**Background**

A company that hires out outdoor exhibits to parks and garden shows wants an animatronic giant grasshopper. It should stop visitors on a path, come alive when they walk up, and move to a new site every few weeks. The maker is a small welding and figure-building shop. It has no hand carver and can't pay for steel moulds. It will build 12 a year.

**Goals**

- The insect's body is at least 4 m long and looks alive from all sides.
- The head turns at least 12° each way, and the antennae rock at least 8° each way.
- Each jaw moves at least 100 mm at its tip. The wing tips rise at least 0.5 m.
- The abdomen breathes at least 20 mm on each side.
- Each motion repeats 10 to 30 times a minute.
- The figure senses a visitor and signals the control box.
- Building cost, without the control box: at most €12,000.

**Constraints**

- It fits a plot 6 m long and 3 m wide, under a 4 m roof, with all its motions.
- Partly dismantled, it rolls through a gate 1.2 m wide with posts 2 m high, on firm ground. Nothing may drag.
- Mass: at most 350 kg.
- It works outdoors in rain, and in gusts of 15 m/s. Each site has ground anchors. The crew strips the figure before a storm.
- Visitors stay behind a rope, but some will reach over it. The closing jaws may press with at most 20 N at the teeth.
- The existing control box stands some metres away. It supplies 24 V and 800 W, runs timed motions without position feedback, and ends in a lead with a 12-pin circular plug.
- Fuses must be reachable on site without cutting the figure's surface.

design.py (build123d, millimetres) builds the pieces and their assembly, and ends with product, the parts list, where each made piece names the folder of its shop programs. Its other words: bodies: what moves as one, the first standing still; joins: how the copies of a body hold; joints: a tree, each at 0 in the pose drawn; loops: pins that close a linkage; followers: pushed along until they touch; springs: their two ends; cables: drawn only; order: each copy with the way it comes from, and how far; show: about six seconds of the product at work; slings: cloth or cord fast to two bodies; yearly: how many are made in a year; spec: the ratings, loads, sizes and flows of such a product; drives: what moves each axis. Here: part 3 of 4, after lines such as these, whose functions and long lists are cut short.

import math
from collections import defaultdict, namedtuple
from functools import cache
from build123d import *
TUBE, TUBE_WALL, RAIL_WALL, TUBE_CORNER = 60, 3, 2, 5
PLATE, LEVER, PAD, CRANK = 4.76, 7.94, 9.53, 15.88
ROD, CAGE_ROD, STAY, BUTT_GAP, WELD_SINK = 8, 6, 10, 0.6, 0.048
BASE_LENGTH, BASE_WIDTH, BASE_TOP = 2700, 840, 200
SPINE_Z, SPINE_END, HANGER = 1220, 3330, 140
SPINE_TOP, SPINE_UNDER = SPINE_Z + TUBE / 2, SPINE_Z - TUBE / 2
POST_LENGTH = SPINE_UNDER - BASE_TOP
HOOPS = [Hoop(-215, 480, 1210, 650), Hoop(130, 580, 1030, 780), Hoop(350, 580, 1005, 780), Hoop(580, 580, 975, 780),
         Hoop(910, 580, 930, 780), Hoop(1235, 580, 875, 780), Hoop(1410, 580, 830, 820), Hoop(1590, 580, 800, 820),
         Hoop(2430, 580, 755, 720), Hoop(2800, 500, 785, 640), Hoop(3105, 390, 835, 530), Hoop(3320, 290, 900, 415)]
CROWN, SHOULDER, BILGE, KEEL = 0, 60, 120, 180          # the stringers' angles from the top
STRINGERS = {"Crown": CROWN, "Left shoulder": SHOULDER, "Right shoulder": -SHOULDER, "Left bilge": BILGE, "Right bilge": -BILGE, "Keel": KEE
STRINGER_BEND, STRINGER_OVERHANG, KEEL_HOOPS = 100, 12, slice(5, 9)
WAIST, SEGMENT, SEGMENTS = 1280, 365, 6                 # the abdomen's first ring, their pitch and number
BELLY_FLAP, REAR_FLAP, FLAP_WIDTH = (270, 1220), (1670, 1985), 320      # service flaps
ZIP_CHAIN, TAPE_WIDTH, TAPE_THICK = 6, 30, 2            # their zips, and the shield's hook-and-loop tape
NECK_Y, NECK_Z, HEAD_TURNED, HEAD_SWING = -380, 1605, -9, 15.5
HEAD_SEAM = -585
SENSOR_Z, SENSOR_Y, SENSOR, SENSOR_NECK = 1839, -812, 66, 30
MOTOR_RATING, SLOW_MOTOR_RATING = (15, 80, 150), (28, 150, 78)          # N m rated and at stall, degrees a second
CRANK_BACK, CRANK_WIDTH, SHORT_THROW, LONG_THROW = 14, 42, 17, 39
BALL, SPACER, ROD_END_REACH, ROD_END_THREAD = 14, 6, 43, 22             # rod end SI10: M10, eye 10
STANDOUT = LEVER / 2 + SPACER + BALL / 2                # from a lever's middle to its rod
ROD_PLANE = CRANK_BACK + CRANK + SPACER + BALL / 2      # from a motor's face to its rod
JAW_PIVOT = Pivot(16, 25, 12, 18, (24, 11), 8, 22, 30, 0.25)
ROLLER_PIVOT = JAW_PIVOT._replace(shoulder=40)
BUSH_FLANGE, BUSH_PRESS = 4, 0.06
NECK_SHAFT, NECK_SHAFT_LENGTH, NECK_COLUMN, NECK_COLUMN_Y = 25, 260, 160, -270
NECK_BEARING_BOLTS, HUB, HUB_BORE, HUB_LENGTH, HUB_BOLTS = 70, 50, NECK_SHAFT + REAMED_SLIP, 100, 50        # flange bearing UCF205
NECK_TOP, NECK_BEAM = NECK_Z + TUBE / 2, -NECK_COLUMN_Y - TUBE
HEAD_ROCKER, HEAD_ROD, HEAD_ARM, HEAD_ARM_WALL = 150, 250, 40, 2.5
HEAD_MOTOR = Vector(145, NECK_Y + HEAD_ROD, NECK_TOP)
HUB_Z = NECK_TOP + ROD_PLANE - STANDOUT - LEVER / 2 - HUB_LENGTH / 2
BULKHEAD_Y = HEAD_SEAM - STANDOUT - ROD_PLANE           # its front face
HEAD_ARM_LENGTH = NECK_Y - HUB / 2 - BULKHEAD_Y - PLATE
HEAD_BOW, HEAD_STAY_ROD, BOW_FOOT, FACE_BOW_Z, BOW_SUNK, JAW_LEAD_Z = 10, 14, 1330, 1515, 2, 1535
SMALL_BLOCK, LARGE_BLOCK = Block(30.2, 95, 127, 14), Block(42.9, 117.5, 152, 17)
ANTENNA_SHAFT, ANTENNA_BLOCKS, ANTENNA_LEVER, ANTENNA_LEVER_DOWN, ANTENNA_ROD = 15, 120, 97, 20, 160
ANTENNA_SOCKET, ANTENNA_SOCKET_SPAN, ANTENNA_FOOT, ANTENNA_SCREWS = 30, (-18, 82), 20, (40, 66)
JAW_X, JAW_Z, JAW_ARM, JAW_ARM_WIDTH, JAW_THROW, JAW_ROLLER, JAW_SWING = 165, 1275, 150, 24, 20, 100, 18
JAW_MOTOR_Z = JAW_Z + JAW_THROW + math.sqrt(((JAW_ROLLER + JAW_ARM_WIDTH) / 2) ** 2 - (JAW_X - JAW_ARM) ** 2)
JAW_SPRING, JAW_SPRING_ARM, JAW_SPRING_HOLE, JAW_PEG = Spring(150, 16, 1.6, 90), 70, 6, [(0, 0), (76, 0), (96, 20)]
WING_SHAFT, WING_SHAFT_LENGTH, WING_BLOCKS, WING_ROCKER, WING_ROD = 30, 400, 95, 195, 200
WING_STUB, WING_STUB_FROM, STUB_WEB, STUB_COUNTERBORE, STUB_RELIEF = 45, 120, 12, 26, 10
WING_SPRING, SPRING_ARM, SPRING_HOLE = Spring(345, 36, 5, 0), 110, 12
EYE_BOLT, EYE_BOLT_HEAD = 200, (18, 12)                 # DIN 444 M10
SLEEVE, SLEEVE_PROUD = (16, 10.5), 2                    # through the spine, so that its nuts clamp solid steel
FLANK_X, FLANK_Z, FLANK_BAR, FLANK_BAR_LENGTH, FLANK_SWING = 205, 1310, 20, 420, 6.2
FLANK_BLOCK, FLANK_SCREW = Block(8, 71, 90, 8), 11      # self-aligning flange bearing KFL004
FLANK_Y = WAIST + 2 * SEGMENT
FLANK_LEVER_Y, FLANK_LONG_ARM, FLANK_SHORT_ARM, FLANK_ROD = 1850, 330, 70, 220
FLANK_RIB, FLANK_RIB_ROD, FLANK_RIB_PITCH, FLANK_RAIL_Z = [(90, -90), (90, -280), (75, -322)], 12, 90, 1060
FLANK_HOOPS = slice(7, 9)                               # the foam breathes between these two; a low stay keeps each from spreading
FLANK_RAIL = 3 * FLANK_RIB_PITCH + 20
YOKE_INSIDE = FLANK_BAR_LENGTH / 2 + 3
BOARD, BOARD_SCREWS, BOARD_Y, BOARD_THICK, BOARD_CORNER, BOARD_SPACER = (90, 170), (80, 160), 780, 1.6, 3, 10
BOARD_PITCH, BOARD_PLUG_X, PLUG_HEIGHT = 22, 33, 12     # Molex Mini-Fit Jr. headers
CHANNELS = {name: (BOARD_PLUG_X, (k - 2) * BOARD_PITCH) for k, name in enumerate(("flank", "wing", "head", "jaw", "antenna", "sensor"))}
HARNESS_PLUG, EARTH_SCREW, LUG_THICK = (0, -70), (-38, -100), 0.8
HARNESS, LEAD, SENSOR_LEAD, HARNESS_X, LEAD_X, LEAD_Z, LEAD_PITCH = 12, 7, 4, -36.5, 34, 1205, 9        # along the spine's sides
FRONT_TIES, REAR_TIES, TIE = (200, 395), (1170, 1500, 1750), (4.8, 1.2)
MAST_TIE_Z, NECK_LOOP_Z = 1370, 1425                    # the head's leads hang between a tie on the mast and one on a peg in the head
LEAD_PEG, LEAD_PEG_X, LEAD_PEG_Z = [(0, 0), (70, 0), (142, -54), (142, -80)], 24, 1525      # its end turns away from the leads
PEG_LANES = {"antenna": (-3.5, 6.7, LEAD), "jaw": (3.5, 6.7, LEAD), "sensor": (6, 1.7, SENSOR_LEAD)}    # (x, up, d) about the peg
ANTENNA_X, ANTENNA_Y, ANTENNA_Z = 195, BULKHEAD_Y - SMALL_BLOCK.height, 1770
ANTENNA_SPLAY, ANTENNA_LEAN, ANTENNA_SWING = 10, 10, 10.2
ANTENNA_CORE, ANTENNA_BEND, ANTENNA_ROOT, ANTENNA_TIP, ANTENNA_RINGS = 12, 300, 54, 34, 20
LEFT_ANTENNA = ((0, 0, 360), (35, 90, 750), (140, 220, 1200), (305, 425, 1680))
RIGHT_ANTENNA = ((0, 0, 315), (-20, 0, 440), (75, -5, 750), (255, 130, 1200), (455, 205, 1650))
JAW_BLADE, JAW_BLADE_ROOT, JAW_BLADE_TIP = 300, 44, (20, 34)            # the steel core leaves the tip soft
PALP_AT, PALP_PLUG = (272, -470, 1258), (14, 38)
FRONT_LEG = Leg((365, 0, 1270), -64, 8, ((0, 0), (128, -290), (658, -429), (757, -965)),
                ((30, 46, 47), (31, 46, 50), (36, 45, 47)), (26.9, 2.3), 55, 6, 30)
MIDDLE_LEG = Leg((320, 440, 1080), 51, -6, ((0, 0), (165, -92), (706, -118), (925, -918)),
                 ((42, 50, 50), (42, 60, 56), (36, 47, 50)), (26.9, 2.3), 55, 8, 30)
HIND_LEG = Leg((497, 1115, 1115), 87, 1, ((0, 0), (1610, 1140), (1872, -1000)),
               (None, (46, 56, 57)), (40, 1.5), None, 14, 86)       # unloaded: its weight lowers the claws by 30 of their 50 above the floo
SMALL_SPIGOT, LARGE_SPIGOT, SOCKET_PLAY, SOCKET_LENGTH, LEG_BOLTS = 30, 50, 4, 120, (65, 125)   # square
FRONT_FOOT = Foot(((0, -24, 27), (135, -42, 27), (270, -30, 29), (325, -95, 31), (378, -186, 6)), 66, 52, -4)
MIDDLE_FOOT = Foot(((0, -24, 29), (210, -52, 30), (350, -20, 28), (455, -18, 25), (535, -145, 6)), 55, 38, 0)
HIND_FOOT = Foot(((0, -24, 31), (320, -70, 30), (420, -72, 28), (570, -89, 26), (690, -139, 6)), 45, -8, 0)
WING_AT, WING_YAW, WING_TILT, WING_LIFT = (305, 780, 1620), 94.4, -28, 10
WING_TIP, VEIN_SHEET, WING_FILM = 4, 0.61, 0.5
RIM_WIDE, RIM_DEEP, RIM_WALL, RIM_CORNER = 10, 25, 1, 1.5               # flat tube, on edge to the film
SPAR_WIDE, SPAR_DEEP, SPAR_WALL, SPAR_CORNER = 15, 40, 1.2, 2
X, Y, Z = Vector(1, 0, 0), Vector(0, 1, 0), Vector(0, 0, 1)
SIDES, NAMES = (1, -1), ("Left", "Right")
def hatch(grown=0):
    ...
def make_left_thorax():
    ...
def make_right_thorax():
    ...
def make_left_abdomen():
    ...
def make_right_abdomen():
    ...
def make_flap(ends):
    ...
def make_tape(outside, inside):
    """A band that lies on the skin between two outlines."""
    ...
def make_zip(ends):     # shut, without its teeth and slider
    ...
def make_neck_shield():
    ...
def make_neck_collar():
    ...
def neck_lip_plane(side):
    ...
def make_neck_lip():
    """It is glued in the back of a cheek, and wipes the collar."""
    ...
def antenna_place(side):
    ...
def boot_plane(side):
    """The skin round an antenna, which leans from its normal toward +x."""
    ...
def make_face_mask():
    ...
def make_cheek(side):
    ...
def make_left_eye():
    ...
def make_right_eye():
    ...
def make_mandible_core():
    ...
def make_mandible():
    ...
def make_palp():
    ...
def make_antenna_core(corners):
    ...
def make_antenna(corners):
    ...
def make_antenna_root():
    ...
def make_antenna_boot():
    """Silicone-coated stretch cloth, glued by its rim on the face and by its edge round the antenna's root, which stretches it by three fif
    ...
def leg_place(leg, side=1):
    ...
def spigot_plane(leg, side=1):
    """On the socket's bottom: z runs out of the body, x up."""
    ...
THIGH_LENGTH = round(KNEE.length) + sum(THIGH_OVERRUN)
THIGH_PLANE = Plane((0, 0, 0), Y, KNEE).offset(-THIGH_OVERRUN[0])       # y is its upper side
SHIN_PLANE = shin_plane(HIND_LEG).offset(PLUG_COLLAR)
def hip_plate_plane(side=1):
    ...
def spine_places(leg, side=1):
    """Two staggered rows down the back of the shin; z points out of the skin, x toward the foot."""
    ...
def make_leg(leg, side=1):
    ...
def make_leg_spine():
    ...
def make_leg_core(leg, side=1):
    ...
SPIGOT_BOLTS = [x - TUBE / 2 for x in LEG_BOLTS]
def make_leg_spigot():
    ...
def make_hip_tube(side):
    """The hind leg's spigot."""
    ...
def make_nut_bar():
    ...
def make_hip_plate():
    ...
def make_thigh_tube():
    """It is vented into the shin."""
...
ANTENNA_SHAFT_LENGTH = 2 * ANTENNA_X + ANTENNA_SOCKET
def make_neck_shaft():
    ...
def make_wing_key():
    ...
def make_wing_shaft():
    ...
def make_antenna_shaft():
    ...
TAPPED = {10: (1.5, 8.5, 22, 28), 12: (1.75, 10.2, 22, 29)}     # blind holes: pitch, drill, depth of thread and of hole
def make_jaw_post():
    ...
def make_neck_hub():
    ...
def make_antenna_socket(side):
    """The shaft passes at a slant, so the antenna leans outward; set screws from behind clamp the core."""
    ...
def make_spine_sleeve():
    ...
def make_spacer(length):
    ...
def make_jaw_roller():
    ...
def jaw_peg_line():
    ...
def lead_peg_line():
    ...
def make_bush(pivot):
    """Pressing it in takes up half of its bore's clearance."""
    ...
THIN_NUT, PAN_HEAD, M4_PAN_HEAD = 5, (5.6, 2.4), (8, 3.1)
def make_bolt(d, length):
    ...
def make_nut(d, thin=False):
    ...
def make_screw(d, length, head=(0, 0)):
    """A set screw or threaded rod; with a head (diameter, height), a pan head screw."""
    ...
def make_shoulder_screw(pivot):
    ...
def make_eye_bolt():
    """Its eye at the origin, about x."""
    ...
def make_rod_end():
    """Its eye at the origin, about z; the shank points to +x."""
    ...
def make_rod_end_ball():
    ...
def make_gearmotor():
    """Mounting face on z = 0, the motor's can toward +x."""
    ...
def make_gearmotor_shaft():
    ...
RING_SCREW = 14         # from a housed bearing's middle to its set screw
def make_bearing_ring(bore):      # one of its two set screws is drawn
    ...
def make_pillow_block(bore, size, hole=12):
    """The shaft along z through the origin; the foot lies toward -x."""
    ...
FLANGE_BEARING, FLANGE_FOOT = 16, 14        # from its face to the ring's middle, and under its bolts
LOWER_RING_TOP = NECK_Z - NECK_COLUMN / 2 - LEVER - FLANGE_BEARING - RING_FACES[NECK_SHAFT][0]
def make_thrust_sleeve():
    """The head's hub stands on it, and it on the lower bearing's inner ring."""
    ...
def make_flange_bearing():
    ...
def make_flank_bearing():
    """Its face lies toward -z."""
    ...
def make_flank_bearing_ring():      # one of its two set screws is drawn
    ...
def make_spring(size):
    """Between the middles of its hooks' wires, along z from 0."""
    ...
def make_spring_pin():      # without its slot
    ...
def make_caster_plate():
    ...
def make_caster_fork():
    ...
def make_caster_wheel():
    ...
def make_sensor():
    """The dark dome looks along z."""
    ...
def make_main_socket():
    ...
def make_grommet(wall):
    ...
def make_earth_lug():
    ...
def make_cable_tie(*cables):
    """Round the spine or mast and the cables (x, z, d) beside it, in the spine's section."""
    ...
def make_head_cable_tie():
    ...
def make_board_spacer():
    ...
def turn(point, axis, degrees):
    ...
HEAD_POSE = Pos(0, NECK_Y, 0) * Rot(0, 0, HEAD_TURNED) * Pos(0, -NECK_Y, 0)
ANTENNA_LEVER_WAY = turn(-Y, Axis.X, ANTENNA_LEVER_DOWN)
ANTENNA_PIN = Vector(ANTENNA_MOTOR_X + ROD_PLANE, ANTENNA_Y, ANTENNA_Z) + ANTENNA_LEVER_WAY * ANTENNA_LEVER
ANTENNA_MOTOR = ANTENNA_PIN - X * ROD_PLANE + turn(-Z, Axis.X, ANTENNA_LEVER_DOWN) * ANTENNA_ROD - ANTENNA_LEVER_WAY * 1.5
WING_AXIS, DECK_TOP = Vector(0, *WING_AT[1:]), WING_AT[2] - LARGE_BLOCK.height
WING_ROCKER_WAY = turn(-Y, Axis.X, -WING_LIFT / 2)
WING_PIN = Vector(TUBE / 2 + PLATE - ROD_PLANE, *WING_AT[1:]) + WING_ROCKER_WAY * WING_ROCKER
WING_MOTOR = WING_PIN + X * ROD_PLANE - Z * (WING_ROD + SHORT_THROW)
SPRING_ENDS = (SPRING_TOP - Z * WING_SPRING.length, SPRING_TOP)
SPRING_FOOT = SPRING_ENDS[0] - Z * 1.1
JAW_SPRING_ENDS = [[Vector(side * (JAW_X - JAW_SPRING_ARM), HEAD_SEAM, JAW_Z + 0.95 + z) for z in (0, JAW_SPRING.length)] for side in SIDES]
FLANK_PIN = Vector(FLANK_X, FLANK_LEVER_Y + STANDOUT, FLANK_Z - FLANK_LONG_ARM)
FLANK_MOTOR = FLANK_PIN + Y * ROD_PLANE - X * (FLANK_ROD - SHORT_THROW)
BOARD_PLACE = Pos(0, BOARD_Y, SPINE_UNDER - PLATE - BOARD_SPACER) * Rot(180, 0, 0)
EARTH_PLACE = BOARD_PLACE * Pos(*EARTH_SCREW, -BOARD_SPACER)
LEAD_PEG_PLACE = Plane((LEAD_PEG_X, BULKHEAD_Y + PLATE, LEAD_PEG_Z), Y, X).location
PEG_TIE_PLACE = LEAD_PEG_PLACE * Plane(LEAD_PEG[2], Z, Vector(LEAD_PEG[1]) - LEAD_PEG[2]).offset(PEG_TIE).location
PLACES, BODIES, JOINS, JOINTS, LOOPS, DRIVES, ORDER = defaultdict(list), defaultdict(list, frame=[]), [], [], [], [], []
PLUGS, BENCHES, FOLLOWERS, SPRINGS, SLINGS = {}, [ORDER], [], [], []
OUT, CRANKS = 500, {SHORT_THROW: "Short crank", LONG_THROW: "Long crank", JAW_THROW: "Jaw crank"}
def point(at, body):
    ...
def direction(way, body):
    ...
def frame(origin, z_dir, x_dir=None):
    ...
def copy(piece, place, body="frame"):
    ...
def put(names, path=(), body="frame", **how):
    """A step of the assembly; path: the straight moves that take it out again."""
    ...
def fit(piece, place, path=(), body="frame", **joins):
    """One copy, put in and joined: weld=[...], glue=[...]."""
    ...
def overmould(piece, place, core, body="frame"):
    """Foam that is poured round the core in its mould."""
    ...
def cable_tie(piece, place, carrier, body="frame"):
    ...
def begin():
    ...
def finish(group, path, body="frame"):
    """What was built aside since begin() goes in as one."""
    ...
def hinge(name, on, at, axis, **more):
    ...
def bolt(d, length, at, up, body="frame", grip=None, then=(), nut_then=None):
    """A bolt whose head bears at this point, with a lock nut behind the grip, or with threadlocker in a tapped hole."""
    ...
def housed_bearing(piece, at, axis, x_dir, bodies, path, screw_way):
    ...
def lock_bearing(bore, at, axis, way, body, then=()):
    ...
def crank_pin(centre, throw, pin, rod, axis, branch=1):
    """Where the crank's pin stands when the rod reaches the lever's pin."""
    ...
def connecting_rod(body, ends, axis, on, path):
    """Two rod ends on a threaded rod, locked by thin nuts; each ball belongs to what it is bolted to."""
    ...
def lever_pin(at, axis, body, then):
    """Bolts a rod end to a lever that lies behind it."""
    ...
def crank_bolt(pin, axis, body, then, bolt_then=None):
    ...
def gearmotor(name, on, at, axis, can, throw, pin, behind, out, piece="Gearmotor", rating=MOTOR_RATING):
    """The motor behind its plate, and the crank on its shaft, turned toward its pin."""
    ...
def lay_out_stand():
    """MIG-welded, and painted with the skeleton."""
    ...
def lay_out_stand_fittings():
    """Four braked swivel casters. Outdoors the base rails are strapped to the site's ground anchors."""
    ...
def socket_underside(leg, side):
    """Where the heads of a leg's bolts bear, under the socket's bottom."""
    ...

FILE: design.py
def lay_out_skeleton():
    """MIG-welded aside, welded on the posts, and rustproofed."""
    # Each hoop is also butt-welded to itself
    begin()
    spine = fit("Spine", frame((0, -TUBE / 2, SPINE_Z), Y, X))
    mast = fit("Mast", Pos(0, 0, SPINE_TOP), Z * 50, weld=spine)
    beam = fit("Neck beam", frame((0, -TUBE / 2, NECK_Z), -Y, X), -Y * 50, weld=mast)
    hoops = []
    for k, hoop in enumerate(HOOPS):
        length = stay_length(hoop)
        stay = fit(f"Stay {round(length)}", frame((-length / 2, hoop.y, stay_height(hoop)), X), X * 700, weld=spine if k else beam)
        hoops.append(fit(f"Hoop {hoop.width}x{hoop.height}", hoop_place(hoop), Y * (SPINE_END + 20 - hoop.y) if k else -Y * 100, weld=stay))
    for rod, hoop in zip(hoops[FLANK_HOOPS], HOOPS[FLANK_HOOPS]):
        length = hoop.width - 2 * CAGE_ROD
        fit(f"Stay {length}", frame((-length / 2, hoop.y, hoop.low + (hoop.width + STAY) / 2), X), [Y * 20, X * 700], weld=rod)
    column = fit("Neck column", Pos(0, NECK_COLUMN_Y, NECK_Z - NECK_COLUMN / 2), -Y * 100, weld=beam)
    for z, side in ((NECK_Z + NECK_COLUMN / 2, 1), (NECK_Z - NECK_COLUMN / 2 - LEVER, -1)):
        fit("Neck plate", Pos(0, NECK_Y, z), [Z * side * 5, -Y * 300], weld=column)
    fit("Head motor plate", frame(HEAD_MOTOR, Z, Y), [Z * 5, Y * 45, X * OUT], weld=[beam, mast])
    for leg in (FRONT_LEG, MIDDLE_LEG, HIND_LEG):
        carrier = mast if leg == FRONT_LEG else fit("Hanger", Pos(0, leg.root[1], SPINE_UNDER - HANGER), -Z * OUT, weld=spine)
        for side in SIDES:
            socket = fit("Hind socket" if leg == HIND_LEG else "Leg socket", Pos(0, 0, SOCKET_PLAY / 2) * spigot_plane(leg, side).location, X * side * OUT, weld=carrier)
            if leg == HIND_LEG:
                fit("Socket pad", frame(socket_underside(leg, side), Z, X * side), -Z * OUT, weld=socket)
    tower = fit("Wing tower", Pos(0, WING_AT[1], SPINE_TOP), Z * OUT, weld=spine)
    fit("Wing deck", Pos(0, WING_AT[1], DECK_TOP - LEVER), Z * OUT, weld=tower)
    fit("Wing motor plate", frame(WING_MOTOR, -X, Y), [X * 10, Y * 85, X * OUT], weld=tower)
    fit("Spine sleeve", Pos(SPRING_FOOT.X, SPRING_FOOT.Y, SPINE_UNDER - SLEEVE_PROUD), Z * 100, weld=spine)
    for way in SIDES:
        fit("Flank yoke", frame((0, FLANK_Y + way * YOKE_INSIDE, FLANK_Z), Y * way, X * -way), Z * OUT, weld=spine)
    fit("Flank motor plate", frame(FLANK_MOTOR, -Y, -X), -Z * OUT, weld=spine)
    fit("Board plate", frame((0, BOARD_Y, SPINE_UNDER), -Z, X), -Z * OUT, weld=spine)
    for name, angle in STRINGERS.items():
        fit(f"{name} stringer", Location(), turn(Z, Axis.Y, angle) * OUT, weld=hoops[KEEL_HOOPS] if angle == KEEL else hoops)
    finish("skeleton", Z * OUT)
    JOINS.extend([spine, post, "weld"] for post in ("Front post-1", "Rear post-1"))
    return hoops


def lay_out_board():
    """Under the spine, above the belly flap."""
    begin()
    fit("Junction board", BOARD_PLACE)
    for x, y, _ in grid(*BOARD_SCREWS, 3):
        fit("Board spacer", BOARD_PLACE * Pos(x, y, -BOARD_SPACER), Z * 20)
    finish("board", -Z * OUT)
    for x, y, _ in grid(*BOARD_SCREWS, 3):
        fit("Screw M3x16", BOARD_PLACE * Pos(x, y, BOARD_THICK), -Z * OUT)
    fit("Earth lug", EARTH_PLACE, -Z * OUT)
    fit("Screw M4x6", EARTH_PLACE * Pos(0, 0, LUG_THICK), -Z * OUT)
    for piece, stations in (("Front cable tie", FRONT_TIES), ("Rear cable tie", REAR_TIES)):
        for y in stations:
            cable_tie(piece, frame((0, y, SPINE_Z), -Y, X), "Spine-1")


def lay_out_flanks():
    """The motor rocks the left grid, and a crossed rod the right one; their ribs swell the unbroken abdomen from inside."""
    grids = ("left flank", "right flank")
    pin = crank_pin(FLANK_MOTOR - Y * ROD_PLANE, SHORT_THROW, FLANK_PIN, FLANK_ROD, Y)
    gearmotor("flank", "frame", FLANK_MOTOR, -Y, -X, SHORT_THROW, pin, [X * 60, (X - Z) * OUT], [X * 60, -Z * OUT])
    ends = [Vector(side * FLANK_X, FLANK_LEVER_Y - STANDOUT, FLANK_Z + side * FLANK_SHORT_ARM) for side in SIDES]
    for side, body in zip(SIDES, grids):
        axis = Vector(side * FLANK_X, FLANK_Y, FLANK_Z)
        begin()
        rod = fit("Flank bar", frame(axis - Y * FLANK_BAR_LENGTH / 2, Y), (), body)
        fit("Flank lever", frame((axis.X, FLANK_LEVER_Y - LEVER / 2, FLANK_Z), Y, -Z), -Y * 200, body, weld=rod)
        ribs = [fit("Flank rib", frame(axis + Y * FLANK_RIB_PITCH * way, -Y * side, X * side), X * side * 50, body, weld=rod) for way in SIDES]
        rail = Vector(axis.X + side * (FLANK_RIB[0][0] - (FLANK_RIB_ROD + ROD) / 2), FLANK_Y - FLANK_RAIL / 2, FLANK_RAIL_Z)
        fit("Flank rail", frame(rail, Y), [-X * side * 5, Y * 600], body, weld=ribs)
        bearings = [(axis - inward * (YOKE_INSIDE - FLANK_BLOCK.height), inward) for inward in (Y, -Y)]
        for at, inward in bearings:
            housed_bearing("Flank bearing", at, inward, X, ("frame", body), -inward * 50, Z)
        finish(body + " grid", X * side * OUT)
        for at, inward in bearings:
            for way in SIDES:
                bolt(8, 16, at + X * way * FLANK_BLOCK.bolts / 2 + inward * (FLANK_BLOCK.foot - FLANK_BLOCK.height), inward, then=[Z * 90])
            fit("Set screw M5x5", frame(at + inward * FLANK_SCREW + Z * (FLANK_BAR / 2 + 5), Z), Z * OUT, body)
        hinge(body, "frame", axis, -Y * side, range=[-0.2, FLANK_SWING])
        if side > 0:
            connecting_rod("cross rod", ends, Y, grids, -X * 800)
    connecting_rod("flank rod", [pin, FLANK_PIN], Y, ["flank crank", "left flank"], [-Z * 100, X * 600])
    crank_bolt(pin, -Y, "flank crank", [-Z * OUT])
    lever_pin(FLANK_PIN, Y, "left flank", [-Z * OUT])
    for at, side, body in zip(ends, SIDES, grids):
        lever_pin(at, -Y, body, [Z * side * OUT])


def lay_out_wing_drive():
    """It is hooked on slack, and the nut under the spine draws it out by 95 mm."""
    begin()
    fit("Eye bolt", Pos(SPRING_FOOT))
    fit("Thin nut M10", Pos(SPRING_FOOT.X, SPRING_FOOT.Y, SPINE_TOP + SLEEVE_PROUD), -Z * EYE_BOLT)
    finish("eye bolt", [Z * EYE_BOLT, -X * OUT])
    fit("Lock nut M10", frame((SPRING_FOOT.X, SPRING_FOOT.Y, SPINE_UNDER - SLEEVE_PROUD), -Z), -Z * OUT)
    pin = crank_pin(WING_MOTOR - X * ROD_PLANE, SHORT_THROW, WING_PIN, WING_ROD, X)
    gearmotor("wing", "frame", WING_MOTOR, -X, Y, SHORT_THROW, pin, [Y * 80, X * OUT], [-X * 40, -Y * 120, -X * OUT], "Slow gearmotor", SLOW_MOTOR_RATING)
    begin()
    shaft = fit("Wing shaft", frame(WING_AXIS - X * WING_SHAFT_LENGTH / 2, X, KEY_SIDE), (), "wings")
    fit("Wing rocker", frame(WING_AXIS + X * (WING_PIN.X + STANDOUT - LEVER / 2), X, WING_ROCKER_WAY), X * 250, "wings", weld=shaft)
    for side in SIDES:
        housed_bearing("Wing bearing", WING_AXIS + X * side * WING_BLOCKS, X * side, Z, ("frame", "wings"), X * side * 150, Z)
    for seat in WING_KEY_SEATS:
        fit("Wing key", PLACES["Wing shaft"][0] * seat.location, KEY_SIDE * 50, "wings")
    finish("wing shaft", [Z * 30, Y * 30, X * 600])
    for side in SIDES:
        for way in SIDES:
            at = Vector(side * WING_BLOCKS, WING_AXIS.Y + way * LARGE_BLOCK.bolts / 2, DECK_TOP + LARGE_BLOCK.foot)
            bolt(12, 45, at, Z, grip=LARGE_BLOCK.foot + LEVER, then=[Z * 20, X * side * OUT], nut_then=[X * side * OUT])
        lock_bearing(WING_SHAFT, WING_AXIS + X * side * WING_BLOCKS, X * side, Z, "wings", [Z * OUT])
    hinge("wings", "frame", WING_AXIS, X, range=[-0.2, WING_LIFT + 0.2])
    connecting_rod("wing rod", [pin, WING_PIN], X, ["wing crank", "wings"], [-X * 20, Y * 40, -X * 40, Z * OUT])
    crank_bolt(pin, -X, "wing crank", [Y * 40, -X * OUT])
    lever_pin(WING_PIN, -X, "wings", [-Y * 50, -X * OUT])
    spring = fit("Wing spring", frame(SPRING_ENDS[0], Z, X), -X * OUT)
    SPRINGS.append({"copy": spring, "from": ["frame", list(SPRING_ENDS[0])], "to": ["wings", list(SPRING_ENDS[1])]})


def lay_out_neck():
    """The head's frame is welded aside and hung on the upright shaft."""
    neck = Vector(0, NECK_Y, NECK_Z)
    bearings = [neck + Z * side * (NECK_COLUMN / 2 + LEVER + FLANGE_BEARING) for side in SIDES]
    rocker_pin = Vector(HEAD_ROCKER, NECK_Y, NECK_TOP + ROD_PLANE)
    turned_pin = (HEAD_POSE * Pos(rocker_pin)).position
    pin = crank_pin(HEAD_MOTOR + Z * ROD_PLANE, LONG_THROW, turned_pin, HEAD_ROD, Z, -1)
    gearmotor("head", "frame", HEAD_MOTOR, Z, Y, LONG_THROW, pin, [X * OUT], [X * OUT])
    for at, side in zip(bearings, SIDES):
        put([copy("Neck bearing", frame(at, Z * side, X)), copy("Neck bearing ring", frame(at, Z * side, -Y), "head")], Z * side * OUT)
        for x, y, _ in grid(NECK_BEARING_BOLTS, NECK_BEARING_BOLTS, 10):
            bolt(10, 35, at + (x, y, side * (FLANGE_FOOT - FLANGE_BEARING)), Z * side, grip=FLANGE_FOOT + LEVER, nut_then=[X * math.copysign(OUT, x)])
    fit("Thrust sleeve", Pos(0, NECK_Y, LOWER_RING_TOP), [Z * 30, -Y * OUT], "head")
    begin()
    hub = fit("Neck hub", Pos(0, NECK_Y, HUB_Z), (), "head")
    fit("Head rocker", Pos(0, NECK_Y, HUB_Z + HUB_LENGTH / 2), Z * 50, "head", weld=hub)
    arm = fit("Head arm", frame((0, NECK_Y - HUB / 2, HUB_Z), -Y, X), -Y * 50, "head", weld=hub)
    bulkhead = fit("Bulkhead", frame((0, BULKHEAD_Y, 0), Y, X), -Y * 50, "head", weld=arm)
    fit("Antenna motor plate", frame(ANTENNA_MOTOR, X, Z), -Y * 150, "head", weld=bulkhead)
    for side, (_, hook) in zip(SIDES, JAW_SPRING_ENDS):
        fit("Jaw post", frame((side * JAW_X, BULKHEAD_Y + PLATE, JAW_Z), Y), Y * 50, "head", weld=bulkhead)
        fit("Jaw peg", frame((hook.X, BULKHEAD_Y + PLATE, hook.Z - (ROD + JAW_SPRING.wire - 0.2) / 2), X, Y), Y * 50, "head", weld=bulkhead)
    fit("Lead peg", LEAD_PEG_PLACE, [Y * 5, X * OUT], "head", weld=bulkhead)
    stay = fit("Head stay", frame((-HEAD_STAY / 2, HEAD_SEAM, HUB_Z + (HEAD_ARM + HEAD_STAY_ROD) / 2), X), Z * OUT, "head", weld=arm)
    bow = fit("Head bow", frame((0, HEAD_SEAM, 0), -Y, X), Z * 700, "head", weld=stay)
    fit("Face bow", Pos(0, 0, FACE_BOW_Z), -Y * 250, "head", weld=bow)
    fit("Bulkhead grommet", frame((0, BULKHEAD_Y, JAW_LEAD_Z), -Y), -Y * 30, "head", snap=bulkhead)
    finish("head frame", -Y * OUT, "head")
    fit("Neck shaft", Pos(neck - Z * NECK_SHAFT_LENGTH / 2), Z * OUT, "head")
    for side in SIDES:
        bolt(8, 60, Vector(HUB / 2, NECK_Y, HUB_Z + side * HUB_BOLTS / 2), X, "head", HUB)
    for at, side in zip(bearings, SIDES):
        lock_bearing(NECK_SHAFT, at, Z * side, -Y, "head", [Z * side * OUT])
    hinge("head", "frame", neck, Z, range=[-HEAD_SWING - HEAD_TURNED, HEAD_SWING - HEAD_TURNED])
    connecting_rod("head rod", [pin, turned_pin], Z, ["head crank", "head"], [Z * 3, -Y * 900])
    crank_bolt(pin, Z, "head crank", [X * OUT], [Z * OUT])
    lever_pin(rocker_pin, Z, "head", [X * OUT])


def lay_out_antenna_drive():
    axis = Vector(0, ANTENNA_Y, ANTENNA_Z)
    begin()
    shaft = fit("Antenna shaft", frame(axis - X * ANTENNA_SHAFT_LENGTH / 2, X, turn(Y, Axis.X, ANTENNA_LEAN)), (), "antennae")
    fit("Antenna lever", frame(axis + X * (ANTENNA_PIN.X - STANDOUT - LEVER / 2), X, ANTENNA_LEVER_WAY), -X * 250, "antennae", weld=shaft)
    for side, name in zip(SIDES, NAMES):
        housed_bearing("Antenna bearing", axis + X * side * ANTENNA_BLOCKS, X * side, -Y, ("head", "antennae"), X * side * 150, Z)
        socket = fit(f"{name} antenna socket", antenna_place(side), X * side * 50, "antennae")
        back = Plane(antenna_place(side)).y_dir
        fit("Spring pin", frame(antenna_place(side).position - back * ANTENNA_SOCKET / 2, back), -back * 50, "antennae", press=[socket, shaft])
    finish("antenna shaft", [-Y * 40, Z * OUT], "head")
    for side in SIDES:
        for way in SIDES:
            at = Vector(side * ANTENNA_BLOCKS, BULKHEAD_Y - SMALL_BLOCK.foot, ANTENNA_Z + way * SMALL_BLOCK.bolts / 2)
            bolt(10, 35, at, -Y, "head", SMALL_BLOCK.foot + PLATE, [-Y * OUT], [X * side * OUT])
        lock_bearing(ANTENNA_SHAFT, axis + X * side * ANTENNA_BLOCKS, X * side, Z, "antennae", [Z * OUT])
    hinge("antennae", "head", axis, X, range=[-ANTENNA_SWING, ANTENNA_SWING])
    pin = crank_pin(ANTENNA_MOTOR + X * ROD_PLANE, SHORT_THROW, ANTENNA_PIN, ANTENNA_ROD, X)
    gearmotor("antenna", "head", ANTENNA_MOTOR, X, Z, SHORT_THROW, pin, [-Y * OUT], [X * 40, -Y * OUT])
    connecting_rod("antenna rod", [pin, ANTENNA_PIN], X, ["antenna crank", "antennae"], [X * 10, -Y * OUT])
    crank_bolt(pin, X, "antenna crank", [-Y * OUT])
    lever_pin(ANTENNA_PIN, X, "antennae", [-Y * OUT])


def lay_out_jaws():
    """The crank's roller only opens the mandibles. Each is closed by its spring, with about 10 N at the teeth, and yields to a hand at any time."""
    motor = Vector(0, BULKHEAD_Y, JAW_MOTOR_Z)
    gearmotor("jaw", "head", motor, Y, X, JAW_THROW, motor + Y * ROD_PLANE - Z * JAW_THROW, [-Z * OUT], [Y * 40, -Z * OUT])
    pin = motor + Y * (CRANK_BACK + CRANK) - Z * JAW_THROW
    roller = fit("Jaw roller", frame(pin + Y * ROLLER_PIVOT.play, Y), -Z * OUT, "jaw roller")
    fit("Roller pin", frame(pin + Y * ROLLER_PIVOT.shoulder, Y), Y * 100, "jaw crank")
    hinge("jaw roller", "jaw crank", pin + Y * ROLLER_PIVOT.shoulder / 2, Y)
    for side, name, (eye, hook) in zip(SIDES, ("left", "right"), JAW_SPRING_ENDS):
        body, pivot = f"{name} mandible", Vector(side * JAW_X, HEAD_SEAM, JAW_Z)
        begin()
        core = fit("Mandible core", frame(pivot + Y * side * LEVER / 2, -Y * side, X * side), (), body)
        fit("Mandible", Pos(pivot) * Rot(0, 0, 90 - 90 * side), Vector(side * sum(JAW_BLADE_TIP) / 2, 0, -JAW_BLADE), body, overmould=core)
        fit("Jaw bush", frame(pivot - Y * (LEVER / 2 + BUSH_FLANGE), Y), -Y * 30, body, press=core)
        finish(body, -Z * OUT, body)
        fit("Jaw pin", frame(pivot + Y * (JAW_PIVOT.shoulder - JAW_PIVOT.play - BUSH_FLANGE - LEVER / 2), Y), [Y * 45, Y * 150], "head")
        hinge(body, "head", pivot, Y * side, range=[-0.5, JAW_SWING])
        FOLLOWERS.append({"joint": body, "between": [core, roller], "toward": 1})
        spring = fit("Jaw spring", frame(eye, Z, Y), Y * 100, "head")
        SPRINGS.append({"copy": spring, "from": [body, point(eye, body)], "to": ["head", point(hook, "head")]})


def lay_out_neck_ties():
    """They hold both ends of the leads' loop, so that it hangs free and no plug feels the head's swing."""
    cable_tie("Front cable tie", Pos(0, 0, MAST_TIE_Z), "Mast-1")
    cable_tie("Head cable tie", PEG_TIE_PLACE, "Lead peg-1", "head")


def lay_out_body_skin(hoops):
    """Foam, glued on the cage."""
    for side, name in zip(SIDES, NAMES):
        out = X * side * OUT
        abdomen = fit(f"{name} abdomen", Location(), out, glue=[rod for rod, hoop in zip(hoops, HOOPS) if hoop.y > WAIST])
        thorax = fit(f"{name} thorax", Location(), out, glue=[abdomen, *(rod for rod, hoop in zip(hoops, HOOPS) if hoop.y < WAIST)])
        fit("Neck collar", Pos(0, 0, NECK_Z) * Rot(0, 90 - 90 * side, 0) * Pos(0, 0, -NECK_Z), out, glue=thorax)
    JOINS.extend([f"Left {piece}-1", f"Right {piece}-1", "glue"] for piece in ("thorax", "abdomen"))


def lay_out_head_skin():
    """The antennae are clamped in their sockets before the cheeks close the head."""
    face = fit("Face", Location(), -Y * OUT, "head", glue=["Head bow-1", "Face bow-1"])
    fit("Sensor", frame((0, SENSOR_Y, SENSOR_Z), -Y), -Y * 100, "head", glue=face)
    for side, name in zip(SIDES, NAMES):
        place = antenna_place(side)
        up, back = Plane(place).z_dir, Plane(place).y_dir
        boot = fit("Antenna boot", boot_plane(side).location, boot_plane(side).z_dir * 100, "head", glue=face)
        begin()
        core = fit(f"{name} antenna core", place, (), "antennae")
        sleeve = overmould(f"{name} antenna", place, core, "antennae")
        fit("Antenna root", place, -up * 300, "antennae", glue=[core, sleeve, boot])
        SLINGS.append([boot, "head", "antennae"])
        finish(f"{name.lower()} antenna", up * 300, "antennae")
        for z in ANTENNA_SCREWS:
            fit("Set screw M6x10", frame(place.position + up * z + back * (ANTENNA_CORE / 2 + 10), back), [back * 120, X * side * OUT], "antennae")
    for side, name in zip(SIDES, NAMES):
        # For a repair in the head a cheek's seams are slit, and closed again with silicone
        begin()
        cheek = fit(f"{name} cheek", Location(), (), "head", glue=["Head bow-1", face])
        fit("Neck lip", neck_lip_plane(side).location, Y * 150, "head", glue=cheek)
        finish(f"{name.lower()} cheek", X * side * OUT, "head")
        fit(f"{name} eye", Location(), X * side * 200, "head", glue=[cheek, face])
        fit("Palp", Pos(side * PALP_AT[0], *PALP_AT[1:]), [Y * 50, X * side * OUT], "head", glue=cheek)


def lay_out_wing(side, name):
    """It slides over the key on the shaft's end, and one bolt, put in from outside along the shaft, draws it home."""
    def layer(near, thickness):
        return wing_place(side) * Pos(0, 0, min(side * near, side * (near + thickness)))

    out, half = Plane(wing_place(side)).z_dir * side, RIM_DEEP / 2
    begin()
    rim = [fit("Upper wing rim", wing_place(side), (), "wings")]
    rim.append(fit("Lower wing rim", wing_place(side), out * 50, "wings", weld=rim))
    plate = fit("Wing root plate", layer(-half - LEVER, LEVER), -out * 50, "wings", weld=rim)
    spar = fit("Wing spar", layer(half - SPAR_DEEP / 2, 0), out * 50, "wings", weld=[plate, rim[0]])
    fit("Wing stub", frame(WING_AXIS + X * side * WING_STUB_FROM, X * side, KEY_SIDE), -X * side * 50, "wings", weld=plate)
    film = fit("Wing film", layer(half, WING_FILM), out * 50, "wings", glue=[*rim, spar])       # elastic polyurethane glue
    fit("Wing veins", layer(half + WING_FILM, VEIN_SHEET), out * 50, "wings", glue=film)
    finish(f"{name.lower()} wing", X * side * OUT)
    bolt(10, 30, WING_AXIS + X * side * (WING_SHAFT_LENGTH / 2 + STUB_WEB), X * side, "wings", then=[X * side * OUT])


def lay_out_small_core(leg, side, piece):
    core = fit(piece, leg_place(leg, side))
    fit("Leg spigot", spigot_plane(leg, side).location, -X * side * 50, weld=core)
    return [core]

def lay_out_hind_core(side, name):
    """Mitred, and MIG-welded to the pose in a jig; the shin comes last."""
    def placed(plane):
        return Plane(leg_place(HIND_LEG, side) * plane.location)

    def welded(piece, plane, to, way=1):
        return fit(piece, placed(plane).location, placed(plane).z_dir * 50 * way, weld=to)

    thigh = fit("Thigh tube", placed(THIGH_PLANE).location)
    welded("Thigh cap", THIGH_PLANE.offset(-PLATE), thigh, -1)
    welded("Thigh cap", THIGH_PLANE.offset(THIGH_LENGTH), thigh)
    plate, bottom = welded("Hip plate", hip_plate_plane(side), thigh), spigot_plane(HIND_LEG, side)
    hip = fit(f"{name} hip tube", bottom.location, -X * side * 50, weld=plate)
    fit("Nut bar", frame(bottom.origin - Z * (LARGE_SPIGOT / 2 - TUBE_WALL), Z, X * side), -X * side * 150, weld=hip)
    return [thigh, welded("Shin tube", SHIN_PLANE, thigh, -1)]


def lay_out_leg(leg, foot, kind, side, name):
    """It plugs into its square socket up to the bottom. Two bolts go straight up into the spigot, through the belly flap or the key holes."""
    place, ankle = leg_place(leg, side), foot_place(leg, foot, side)
    down = -Plane(ankle).z_dir
    begin()
    core = lay_out_hind_core(side, name) if leg == HIND_LEG else lay_out_small_core(leg, side, f"{name} {kind} core")
    plug = fit("Hind ankle plug" if leg == HIND_LEG else "Ankle plug", ankle, down * 80, weld=core[-1])
    foam = overmould(f"{name} {kind} leg", place, core[0])
    for seat in spine_places(leg, side):
        fit("Leg spine", place * seat.location, Plane(place * seat.location).z_dir * 30, glue=foam)
    begin()
    toe = fit(f"{kind.title()} foot core", ankle)
    claw = overmould(f"{kind.title()} foot", ankle, toe)
    finish(f"{name.lower()} {kind} foot", down * 80)
    JOINS.extend([[toe, plug, "glue"], [claw, foam, "glue"], [foam, f"{name} thorax-1", "glue"]])      # seams are closed with silicone
    finish(f"{name.lower()} {kind} leg", X * side * OUT)
    for x in SPIGOT_BOLTS:
        bolt(10, 25, socket_underside(leg, side) + X * side * x, -Z, then=[-Z * 400])


def lay_out_covers():
    """They open for service: one half of each zip or tape is glued on the cover, the other on the body."""
    thorax, abdomen = ([f"{name} {piece}-1" for name in NAMES] for piece in ("thorax", "abdomen"))
    fit("Neck shield", Location(), Z * 700, glue=fit("Shield tape", Location(), Z * 700, glue=thorax))
    for name, halves in (("Belly", thorax), ("Rear", abdomen)):
        flap = fit(f"{name} flap", Location(), -Z * 300)
        fit(f"{name} zip", Location(), -Z * 300, glue=[flap, *halves])


def lay_out():
    lay_out_stand()
    hoops = lay_out_skeleton()
    lay_out_stand_fittings()
    lay_out_board()
    lay_out_flanks()
    lay_out_wing_drive()
    lay_out_neck()
    lay_out_antenna_drive()
    lay_out_jaws()
    lay_out_neck_ties()
    lay_out_body_skin(hoops)
    lay_out_head_skin()
    for side, name in zip(SIDES, NAMES):
        lay_out_wing(side, name)
        for leg, foot, kind in ((FRONT_LEG, FRONT_FOOT, "front"), (MIDDLE_LEG, MIDDLE_FOOT, "middle"), (HIND_LEG, HIND_FOOT, "hind")):
            lay_out_leg(leg, foot, kind, side, name)
    lay_out_covers()


def copies(name, piece):
    return [place * piece for place in PLACES[name]]


def cable(d, *stations):
    """Through (body, point, way); a station without a body is tied to the frame."""
    full = [station if len(station) == 3 else ("frame", *station) for station in stations]
    return {"d": d, "finish": "black rubber", "through": [[body, point(at, body), direction(Vector(way).normalized(), body)] for body, at, way in full]}


def lane_height(lane):
    return LEAD_Z + LEAD_PITCH * (lane - 0.5)


def board_plug(at):
    """Where a lead leaves its keyed plug on the junction board."""
    return (BOARD_PLACE * Pos(*at, BOARD_THICK + PLUG_HEIGHT)).position


lay_out()

if __name__ == "__main__":
    assembly = Compound(children=[
        *copies("Base end", make_base_tube(BASE_WIDTH, TUBE_WALL)),  # Base end
        *copies("Base rail", make_base_tube(BASE_LENGTH, RAIL_WALL)),  # Base rail
        *copies("Caster pad", make_caster_pad()),  # Caster pad
        *copies("Front post", make_box_tube(POST_LENGTH)),  # Front post
        *copies("Rear post", make_rear_post()),  # Rear post
        *copies("Caster plate", make_caster_plate()),  # Caster plate
        *copies("Caster fork", make_caster_fork()),  # Caster fork
        *copies("Caster wheel", make_caster_wheel()),  # Caster wheel
        *copies("Main socket", make_main_socket()),  # Main socket
        *copies("Grommet", make_grommet(TUBE_WALL)),  # Grommet

        *copies("Spine", make_spine()),  # Spine
        *copies("Spine sleeve", make_spine_sleeve()),  # Spine sleeve
        *copies("Mast", make_box_tube(NECK_TOP - SPINE_TOP)),  # Mast
        *copies("Neck beam", make_box_tube(NECK_BEAM)),  # Neck beam
        *copies("Neck column", make_box_tube(NECK_COLUMN)),  # Neck column
        *copies("Hanger", make_box_tube(HANGER)),  # Hanger
        *copies("Wing tower", make_box_tube(DECK_TOP - LEVER - SPINE_TOP)),  # Wing tower
        *copies("Leg socket", make_leg_socket(FRONT_LEG)),  # Leg socket
        *copies("Hind socket", make_leg_socket(HIND_LEG)),  # Hind socket
        *copies("Socket pad", make_socket_pad()),  # Socket pad
        *copies("Neck plate", make_neck_plate()),  # Neck plate
        *copies("Head motor plate", make_head_motor_plate()),  # Head motor plate
        *copies("Wing deck", make_wing_deck()),  # Wing deck
        *copies("Wing motor plate", make_wing_motor_plate()),  # Wing motor plate
        *copies("Flank yoke", make_flank_yoke()),  # Flank yoke
        *copies("Flank motor plate", make_flank_motor_plate()),  # Flank motor plate
        *copies("Board plate", make_board_plate()),  # Board plate
        *copies("Hoop 480x650", make_hoop(HOOPS[0])),  # Hoop 480x650
        *copies("Hoop 580x780", make_hoop(HOOPS[1])),  # Hoop 580x780
        *copies("Hoop 580x820", make_hoop(HOOPS[6])),  # Hoop 580x820
        *copies("Hoop 580x720", make_hoop(HOOPS[8])),  # Hoop 580x720
        *copies("Hoop 500x640", make_hoop(HOOPS[9])),  # Hoop 500x640
        *copies("Hoop 390x530", make_hoop(HOOPS[10])),  # Hoop 390x530
        *copies("Hoop 290x415", make_hoop(HOOPS[11])),  # Hoop 290x415
        *copies("Stay 468", make_stay(HOOPS[0])),  # Stay 468
        *copies("Stay 550", make_stay(HOOPS[1])),  # Stay 550
        *copies("Stay 561", make_stay(HOOPS[2])),  # Stay 561
        *copies("Stay 567", make_stay(HOOPS[3])),  # Stay 567
        *copies("Stay 568", make_stay(HOOPS[4])),  # Stay 568
        *copies("Stay 548", make_stay(HOOPS[8])),  # Stay 548
        *copies("Stay 457", make_stay(HOOPS[9])),  # Stay 457
        *copies("Stay 332", make_stay(HOOPS[10])),  # Stay 332
        *copies("Stay 212", make_stay(HOOPS[11])),  # Stay 212
        *copies("Crown stringer", make_stringer(CROWN)),  # Crown stringer
        *copies("Left shoulder stringer", make_stringer(SHOULDER)),  # Left shoulder stringer
        *copies("Right shoulder stringer", make_stringer(-SHOULDER)),  # Right shoulder stringer
        *copies("Left bilge stringer", make_stringer(BILGE)),  # Left bilge stringer
        *copies("Right bilge stringer", make_stringer(-BILGE)),  # Right bilge stringer
        *copies("Keel stringer", make_stringer(KEEL)),  # Keel stringer
        *copies("Junction board", make_junction_board()),  # Junction board
        *copies("Board spacer", make_board_spacer()),  # Board spacer
        *copies("Earth lug", make_earth_lug()),  # Earth lug
        *copies("Front cable tie", make_cable_tie((LEAD_X, lane_height(0), LEAD), (LEAD_X, lane_height(3), LEAD))),  # Front cable tie
        *copies("Rear cable tie", make_cable_tie((LEAD_X, LEAD_Z, LEAD), (HARNESS_X, LEAD_Z, HARNESS))),  # Rear cable tie

        *copies("Gearmotor", make_gearmotor()),  # Gearmotor
        *copies("Gearmotor shaft", make_gearmotor_shaft()),  # Gearmotor shaft
        *copies("Slow gearmotor", make_gearmotor()),  # Slow gearmotor
        *copies("Slow gearmotor shaft", make_gearmotor_shaft()),  # Slow gearmotor shaft
        *copies("Short crank", make_crank(SHORT_THROW)),  # Short crank
        *copies("Long crank", make_crank(LONG_THROW)),  # Long crank
        *copies("Rod end", make_rod_end()),  # Rod end
        *copies("Rod end ball", make_rod_end_ball()),  # Rod end ball
        *copies("Spacer", make_spacer(SPACER)),  # Spacer
        *copies("Flank bearing", make_flank_bearing()),  # Flank bearing
        *copies("Flank bearing ring", make_flank_bearing_ring()),  # Flank bearing ring
        *copies("Flank bar", make_shaft(FLANK_BAR, FLANK_BAR_LENGTH)),  # Flank bar
        *copies("Flank lever", make_flank_lever()),  # Flank lever
        *copies("Flank rib", make_flank_rib()),  # Flank rib
        *copies("Flank rail", make_rod(FLANK_RAIL)),  # Flank rail
        *copies("Wing shaft", make_wing_shaft()),  # Wing shaft
        *copies("Wing key", make_wing_key()),  # Wing key
        *copies("Wing rocker", make_wing_rocker()),  # Wing rocker
        *copies("Wing bearing", make_pillow_block(WING_SHAFT, LARGE_BLOCK, 14)),  # Wing bearing
        *copies("Wing bearing ring", make_bearing_ring(WING_SHAFT)),  # Wing bearing ring
        *copies("Wing spring", make_spring(WING_SPRING)),  # Wing spring
        *copies("Eye bolt", make_eye_bolt()),  # Eye bolt

        *copies("Neck bearing", make_flange_bearing()),  # Neck bearing
        *copies("Neck bearing ring", make_bearing_ring(NECK_SHAFT)),  # Neck bearing ring
        *copies("Neck shaft", make_neck_shaft()),  # Neck shaft
        *copies("Neck hub", make_neck_hub()),  # Neck hub
        *copies("Thrust sleeve", make_thrust_sleeve()),  # Thrust sleeve
        *copies("Head rocker", make_head_rocker()),  # Head rocker
        *copies("Head arm", make_box_tube(HEAD_ARM_LENGTH, HEAD_ARM, HEAD_ARM_WALL)),  # Head arm
        *copies("Bulkhead", make_bulkhead()),  # Bulkhead
        *copies("Bulkhead grommet", make_grommet(PLATE)),  # Bulkhead grommet
        *copies("Antenna motor plate", make_antenna_motor_plate()),  # Antenna motor plate
        *copies("Jaw post", make_jaw_post()),  # Jaw post
        *copies("Head stay", make_rod(HEAD_STAY, HEAD_STAY_ROD)),  # Head stay
        *copies("Head bow", make_head_bow()),  # Head bow
        *copies("Face bow", make_face_bow()),  # Face bow
        *copies("Antenna shaft", make_antenna_shaft()),  # Antenna shaft
        *copies("Antenna lever", make_antenna_lever()),  # Antenna lever
        *copies("Antenna bearing", make_pillow_block(ANTENNA_SHAFT, SMALL_BLOCK)),  # Antenna bearing
        *copies("Antenna bearing ring", make_bearing_ring(ANTENNA_SHAFT)),  # Antenna bearing ring
        *copies("Left antenna socket", make_antenna_socket(1)),  # Left antenna socket
        *copies("Right antenna socket", make_antenna_socket(-1)),  # Right antenna socket
        *copies("Spring pin", make_spring_pin()),  # Spring pin
        *copies("Left antenna core", make_antenna_core(LEFT_ANTENNA)),  # Left antenna core
        *copies("Right antenna core", make_antenna_core(RIGHT_ANTENNA)),  # Right antenna core
        *copies("Mandible core", make_mandible_core()),  # Mandible core
        *copies("Jaw bush", make_bush(JAW_PIVOT)),  # Jaw bush
        *copies("Jaw pin", make_shoulder_screw(JAW_PIVOT)),  # Jaw pin
        *copies("Jaw crank", make_crank(JAW_THROW, ROLLER_PIVOT.thread)),  # Jaw crank
        *copies("Jaw roller", make_jaw_roller()),  # Jaw roller
        *copies("Roller pin", make_shoulder_screw(ROLLER_PIVOT)),  # Roller pin
        *copies("Jaw peg", make_bent_rod(jaw_peg_line())),  # Jaw peg
        *copies("Jaw spring", make_spring(JAW_SPRING)),  # Jaw spring
        *copies("Lead peg", make_bent_rod(lead_peg_line())),  # Lead peg
        *copies("Head cable tie", make_head_cable_tie()),  # Head cable tie
        *copies("Sensor", make_sensor()),  # Sensor

        *copies("Left thorax", make_left_thorax()),  # Left thorax
        *copies("Right thorax", make_right_thorax()),  # Right thorax
        *copies("Left abdomen", make_left_abdomen()),  # Left abdomen
        *copies("Right abdomen", make_right_abdomen()),  # Right abdomen
        *copies("Belly flap", make_flap(BELLY_FLAP)),  # Belly flap
        *copies("Rear flap", make_flap(REAR_FLAP)),  # Rear flap
        *copies("Belly zip", make_zip(BELLY_FLAP)),  # Belly zip
        *copies("Rear zip", make_zip(REAR_FLAP)),  # Rear zip
        *copies("Shield tape", make_tape(hatch(TAPE_WIDTH), hatch())),  # Shield tape
        *copies("Neck shield", make_neck_shield()),  # Neck shield
        *copies("Neck collar", make_neck_collar()),  # Neck collar
        *copies("Neck lip", make_neck_lip()),  # Neck lip
        *copies("Face", make_face_mask()),  # Face
        *copies("Left cheek", make_cheek(1)),  # Left cheek
        *copies("Right cheek", make_cheek(-1)),  # Right cheek
        *copies("Left eye", make_left_eye()),  # Left eye
        *copies("Right eye", make_right_eye()),  # Right eye
        *copies("Mandible", make_mandible()),  # Mandible
        *copies("Palp", make_palp()),  # Palp
        *copies("Antenna root", make_antenna_root()),  # Antenna root
        *copies("Antenna boot", make_antenna_boot()),  # Antenna boot
        *copies("Left antenna", make_antenna(LEFT_ANTENNA)),  # Left antenna
        *copies("Right antenna", make_antenna(RIGHT_ANTENNA)),  # Right antenna

        *copies("Upper wing rim", make_wing_rim(0)),  # Upper wing rim
        *copies("Lower wing rim", make_wing_rim(1)),  # Lower wing rim
        *copies("Wing spar", make_wing_spar()),  # Wing spar
        *copies("Wing root plate", make_wing_root_plate()),  # Wing root plate
        *copies("Wing stub", make_wing_stub()),  # Wing stub
        *copies("Wing veins", make_wing_veins()),  # Wing veins
        *copies("Wing film", make_wing_film()),  # Wing film

        *copies("Left front core", make_leg_core(FRONT_LEG)),  # Left front core
        *copies("Right front core", make_leg_core(FRONT_LEG, -1)),  # Right front core
        *copies("Left middle core", make_leg_core(MIDDLE_LEG)),  # Left middle core
        *copies("Right middle core", make_leg_core(MIDDLE_LEG, -1)),  # Right middle core
        *copies("Leg spigot", make_leg_spigot()),  # Leg spigot
        *copies("Left hip tube", make_hip_tube(1)),  # Left hip tube
        *copies("Right hip tube", make_hip_tube(-1)),  # Right hip tube
        *copies("Nut bar", make_nut_bar()),  # Nut bar
        *copies("Hip plate", make_hip_plate()),  # Hip plate
        *copies("Thigh tube", make_thigh_tube()),  # Thigh tube
        *copies("Thigh cap", make_thigh_cap()),  # Thigh cap
        *copies("Shin tube", make_shin_tube()),  # Shin tube
        *copies("Left front leg", make_leg(FRONT_LEG)),  # Left front leg
        *copies("Right front leg", make_leg(FRONT_LEG, -1)),  # Right front leg
        *copies("Left middle leg", make_leg(MIDDLE_LEG)),  # Left middle leg
        *copies("Right middle leg", make_leg(MIDDLE_LEG, -1)),  # Right middle leg
        *copies("Left hind leg", make_leg(HIND_LEG)),  # Left hind leg
        *copies("Right hind leg", make_leg(HIND_LEG, -1)),  # Right hind leg
        *copies("Leg spine", make_leg_spine()),  # Leg spine
        *copies("Ankle plug", make_ankle_plug(FRONT_LEG)),  # Ankle plug
        *copies("Hind ankle plug", make_ankle_plug(HIND_LEG)),  # Hind ankle plug
        *copies("Front foot core", make_foot_core(FRONT_FOOT)),  # Front foot core
        *copies("Middle foot core", make_foot_core(MIDDLE_FOOT)),  # Middle foot core
        *copies("Hind foot core", make_foot_core(HIND_FOOT)),  # Hind foot core
        *copies("Front foot", make_foot(FRONT_FOOT)),  # Front foot
        *copies("Middle foot", make_foot(MIDDLE_FOOT)),  # Middle foot
        *copies("Hind foot", make_foot(HIND_FOOT)),  # Hind foot

        *copies("Bolt M8x12", make_bolt(8, 12)),  # Bolt M8x12
        *copies("Bolt M8x16", make_bolt(8, 16)),  # Bolt M8x16
        *copies("Bolt M8x60", make_bolt(8, 60)),  # Bolt M8x60
        *copies("Bolt M10x25", make_bolt(10, 25)),  # Bolt M10x25
        *copies("Bolt M10x30", make_bolt(10, 30)),  # Bolt M10x30
        *copies("Bolt M10x35", make_bolt(10, 35)),  # Bolt M10x35
        *copies("Bolt M10x40", make_bolt(10, 40)),  # Bolt M10x40
        *copies("Bolt M12x45", make_bolt(12, 45)),  # Bolt M12x45
        *copies("Lock nut M8", make_nut(8)),  # Lock nut M8
        *copies("Lock nut M10", make_nut(10)),  # Lock nut M10
        *copies("Lock nut M12", make_nut(12)),  # Lock nut M12
        *copies("Thin nut M10", make_nut(10, True)),  # Thin nut M10
        *copies("Set screw M5x5", make_screw(5, 5)),  # Set screw M5x5
        *copies("Set screw M6x6", make_screw(6, 6)),  # Set screw M6x6
        *copies("Set screw M6x10", make_screw(6, 10)),  # Set screw M6x10
        *copies("Screw M3x8", make_screw(3, 8, PAN_HEAD)),  # Screw M3x8
        *copies("Screw M3x16", make_screw(3, 16, PAN_HEAD)),  # Screw M3x16
        *copies("Screw M4x6", make_screw(4, 6, M4_PAN_HEAD)),  # Screw M4x6
        *copies("Threaded rod M10x105", make_screw(10, 105)),  # Threaded rod M10x105
        *copies("Threaded rod M10x145", make_screw(10, 145)),  # Threaded rod M10x145
        *copies("Threaded rod M10x165", make_screw(10, 165)),  # Threaded rod M10x165
        *copies("Threaded rod M10x195", make_screw(10, 195)),  # Threaded rod M10x195
        *copies("Threaded rod M10x380", make_screw(10, 380)),  # Threaded rod M10x380
    ])


# ==== The product
STEEL, STRONG_STEEL = "mild steel S235", "structural steel S355"
STRONG = ("Mast", "Hanger", "Hoop", "Stay", "stringer", "Flank rib", "Wing shaft", "wing rim", "Bulkhead", "Head stay", "Head bow", "Antenna shaft",
          "front core", "middle core", "Shin tube", "Wing spar", "Wing root plate")
GREEN = "#a9b22e plastic"
LOOKS = [       # the end of a made piece's name, its material and its finish; all others are steel, painted black
    (("thorax", "abdomen", "flap", "Neck shield", "Neck collar", "Face", "cheek", "Antenna root", " leg"), "foam", GREEN),
    (("eye",), "foam", "#7d6f35 plastic"), (("Mandible",), "foam", "#d2b422 plastic"), ((" antenna",), "foam", "#e6a325 plastic"),
    ((" foot",), "foam", "#8a6238 plastic"), (("Palp",), "foam", "#55482a plastic"), (("Leg spine",), "rubber EPDM", "#3d2c1e plastic"),
    (("Antenna boot",), "fabric", GREEN), (("Neck lip",), "rubber EPDM", GREEN), (("Jaw roller",), "acetal (POM)", "white plastic"),
    (("Wing film",), "PC", "clear"), (("Wing veins",), "steel DC01", "#70747a paint"), (("wing rim", "Wing spar"), STEEL, "#c3c7c4 paint"),
    (("Wing root plate", "Wing stub"), STEEL, "#a9b22e paint"), (("bush",), "phosphor bronze", "bronze"), (("Junction board",), "FR4", "green plastic"),
    (("Neck shaft", "crank", "antenna socket", "Spacer", "Thrust sleeve", "Mandible core"), STEEL, "zinc steel"),
    (("antenna core",), "spring steel", "black paint"), (("foot core",), "alloy steel 42CrMo4", "black paint")]
STANDARDS = {"Bolt": "ISO4017", "Lock nut": "ISO7040", "Thin nut": "ISO4035", "Set screw": "ISO4026", "Screw": "ISO7045", "Threaded rod": "ROD"}


def thread(d, pitch, start, end, male=False):
    return {"male": male, "d": d, "pitch": pitch, "from": list(start), "to": list(end)}


def unit(name, **parts):
    """The pieces of one bought unit: (finish, grams, threads) for each."""
    return {piece.replace("_", " "): {"bought": name, "finish": finish, "grams": grams, **({"threads": threads} if threads else {})}
            for piece, (finish, grams, *threads) in parts.items()}


def ring_thread(bore):
    return thread(6, 1, (bore / 2, 0, RING_SCREW), (bore / 2 + 6, 0, RING_SCREW))


def shoulder_screw(piece, pivot, grams):
    male = thread(pivot.thread, TAPPED[pivot.thread][0], (0, 0, -pivot.shoulder), (0, 0, -pivot.shoulder - pivot.thread_length), True)
    return unit(f"shoulder screw ISO 7379 {pivot.pin}x{pivot.shoulder} M{pivot.thread} with locking patch", **{piece: ("blackened steel", grams, male)})


def describe(name):
    kind, _, size = name.rpartition(" ")
    if name in BOUGHT or kind in STANDARDS:
        return BOUGHT.get(name) or {"bought": f"{STANDARDS[kind]} {size}"}
    material, finish = next((look for ends, *look in LOOKS if name.endswith(ends)), (STEEL, "black paint"))
    material = STRONG_STEEL if any(word in name for word in STRONG) else material
    return {"folder": name.lower().replace(" ", "_"), "material": material, "finish": finish}


MOTOR_THREADS = [thread(8, 1.25, (x, y, 0), (x, y, -16)) for x, y in motor_screws()]
BOUGHT = {
    **unit("DC worm gear motor 24 V 5 A 52:1 15 Nm 25 rpm IP53", Gearmotor=("aluminium", 2850, *MOTOR_THREADS), Gearmotor_shaft=("steel", 150)),
    **unit("DC worm gear motor 24 V 5 A 100:1 28 Nm 13 rpm IP53", Slow_gearmotor=("aluminium", 2850, *MOTOR_THREADS), Slow_gearmotor_shaft=("steel", 150)),
    **unit("flange bearing UCF205", Neck_bearing=("blue paint", 620), Neck_bearing_ring=("steel", 180, ring_thread(NECK_SHAFT))),
    **unit("pillow block bearing SY 30 TF", Wing_bearing=("blue paint", 800), Wing_bearing_ring=("steel", 310, ring_thread(WING_SHAFT))),
    **unit("pillow block bearing UCP202", Antenna_bearing=("blue paint", 480), Antenna_bearing_ring=("steel", 150, ring_thread(ANTENNA_SHAFT))),
    **unit("rod end SI10 M10", Rod_end=("zinc steel", 56, thread(10, 1.5, (ROD_END_REACH, 0, 0), (ROD_END_REACH - ROD_END_THREAD, 0, 0))), Rod_end_ball=("steel", 18)),
    **unit("swivel caster 100 mm polyurethane 150 kg with total-lock brake", Caster_plate=("zinc steel", 330), Caster_fork=("black paint", 470),
           Caster_wheel=("#1f8f78 plastic", 300)),
    **unit("flange bearing KFL004", Flank_bearing=("zinc steel", 85),
           Flank_bearing_ring=("steel", 65, thread(5, 0.8, (FLANK_BAR / 2, 0, FLANK_SCREW), (FLANK_BAR / 2 + 5, 0, FLANK_SCREW)))),
    **shoulder_screw("Jaw pin", JAW_PIVOT, 88), **shoulder_screw("Roller pin", ROLLER_PIVOT, 112),
    **unit("parallel key DIN 6885 A 8x7x32", Wing_key=("steel", 13)), **unit("spring pin ISO 8752 6x30", Spring_pin=("blackened steel", 4)),
    **unit("tension spring 16 x 1.6, free length 85, 0.62 N/mm", Jaw_spring=("zinc steel", 27)),
    **unit("waterproof coil zip no. 5, 2.5 m", Belly_zip=(GREEN, 60)), **unit("waterproof coil zip no. 5, 1.2 m", Rear_zip=(GREEN, 30)),
    **unit("hook-and-loop tape 30 mm, 2.2 m", Shield_tape=("black plastic", 40)),
    **unit("tension spring 36 x 5, free length 250, 5.7 N/mm", Wing_spring=("zinc steel", 620)),
    **unit("eye bolt DIN 444 LB M10x200", Eye_bolt=("zinc steel", 115, thread(10, 1.5, (0, 0, -14), (0, 0, -EYE_BOLT), True))),
    **unit("crimp ring terminal M4 1.5 mm2, toothed", Earth_lug=("steel", 1)),
    **unit("nylon cable tie 300 x 4.8", Front_cable_tie=("black plastic", 2)), **unit("nylon cable tie 370 x 4.8", Rear_cable_tie=("black plastic", 2)),
    **unit("nylon cable tie 120 x 4.8", Head_cable_tie=("black plastic", 1)),
    **unit("infrared motion sensor 24 V with dome lens IP65", Sensor=("black plastic", 70)),
    **unit("circular flange socket 12 pins 15 A IP67", Main_socket=("black plastic", 45)),
    **unit("rubber grommet 25 x 16 for a 3 mm wall", Grommet=("black rubber", 5)),
    **unit("rubber grommet 25 x 16 for a 5 mm wall", Bulkhead_grommet=("black rubber", 6)),
    **unit("nylon spacer 7 x 3.2 x 10", Board_spacer=("white plastic", 0.4))}


def from_board(name, *stations):
    return cable(SENSOR_LEAD if name == "sensor" else LEAD, (board_plug(CHANNELS[name]), -Z), *stations)


def forward(name, lane):
    """Out of the plug, along the spine and up to the mast's tie, each lead in its lane."""
    y, z, gap = board_plug(CHANNELS[name]).Y, lane_height(lane), LEAD_PITCH * lane
    return [((66 + gap, y - 12, 1128), (1, -0.6, 0)), ((80 + gap, 660, 1170), (-0.1, -1, 0.4)), ((LEAD_X, 480, z), -Y), ((LEAD_X, 170, z), -Y),
            ((LEAD_X, 55 + gap, 1270 + gap / 2), (0, -1, 1)), ((LEAD_X, z - SPINE_Z, MAST_TIE_Z), Z)]


def through_neck(name, lane):
    """From the board to the peg in the head, with a slack loop under the neck's shaft."""
    gap, peg = LEAD_PITCH * lane, Plane(PEG_TIE_PLACE)
    return [*forward(name, lane), ((LEAD_X, -120, 1450 + gap), -Y), ((LEAD_PEG_X - LEAD_PITCH + gap, NECK_Y, NECK_LOOP_Z + gap / 3), -Y),
            ("head", peg.from_local_coords(PEG_LANES[name][:2]), peg.z_dir)]


product = {
    "name": "Giant animatronic grasshopper",
    "yearly": 12,
    "pieces": {name: describe(name) for name in PLACES},
    "bodies": dict(BODIES),
    "joins": JOINS,
    "joints": JOINTS,
    "loops": LOOPS,
    "drives": DRIVES,
    "followers": FOLLOWERS,
    "springs": SPRINGS,
    "slings": SLINGS,
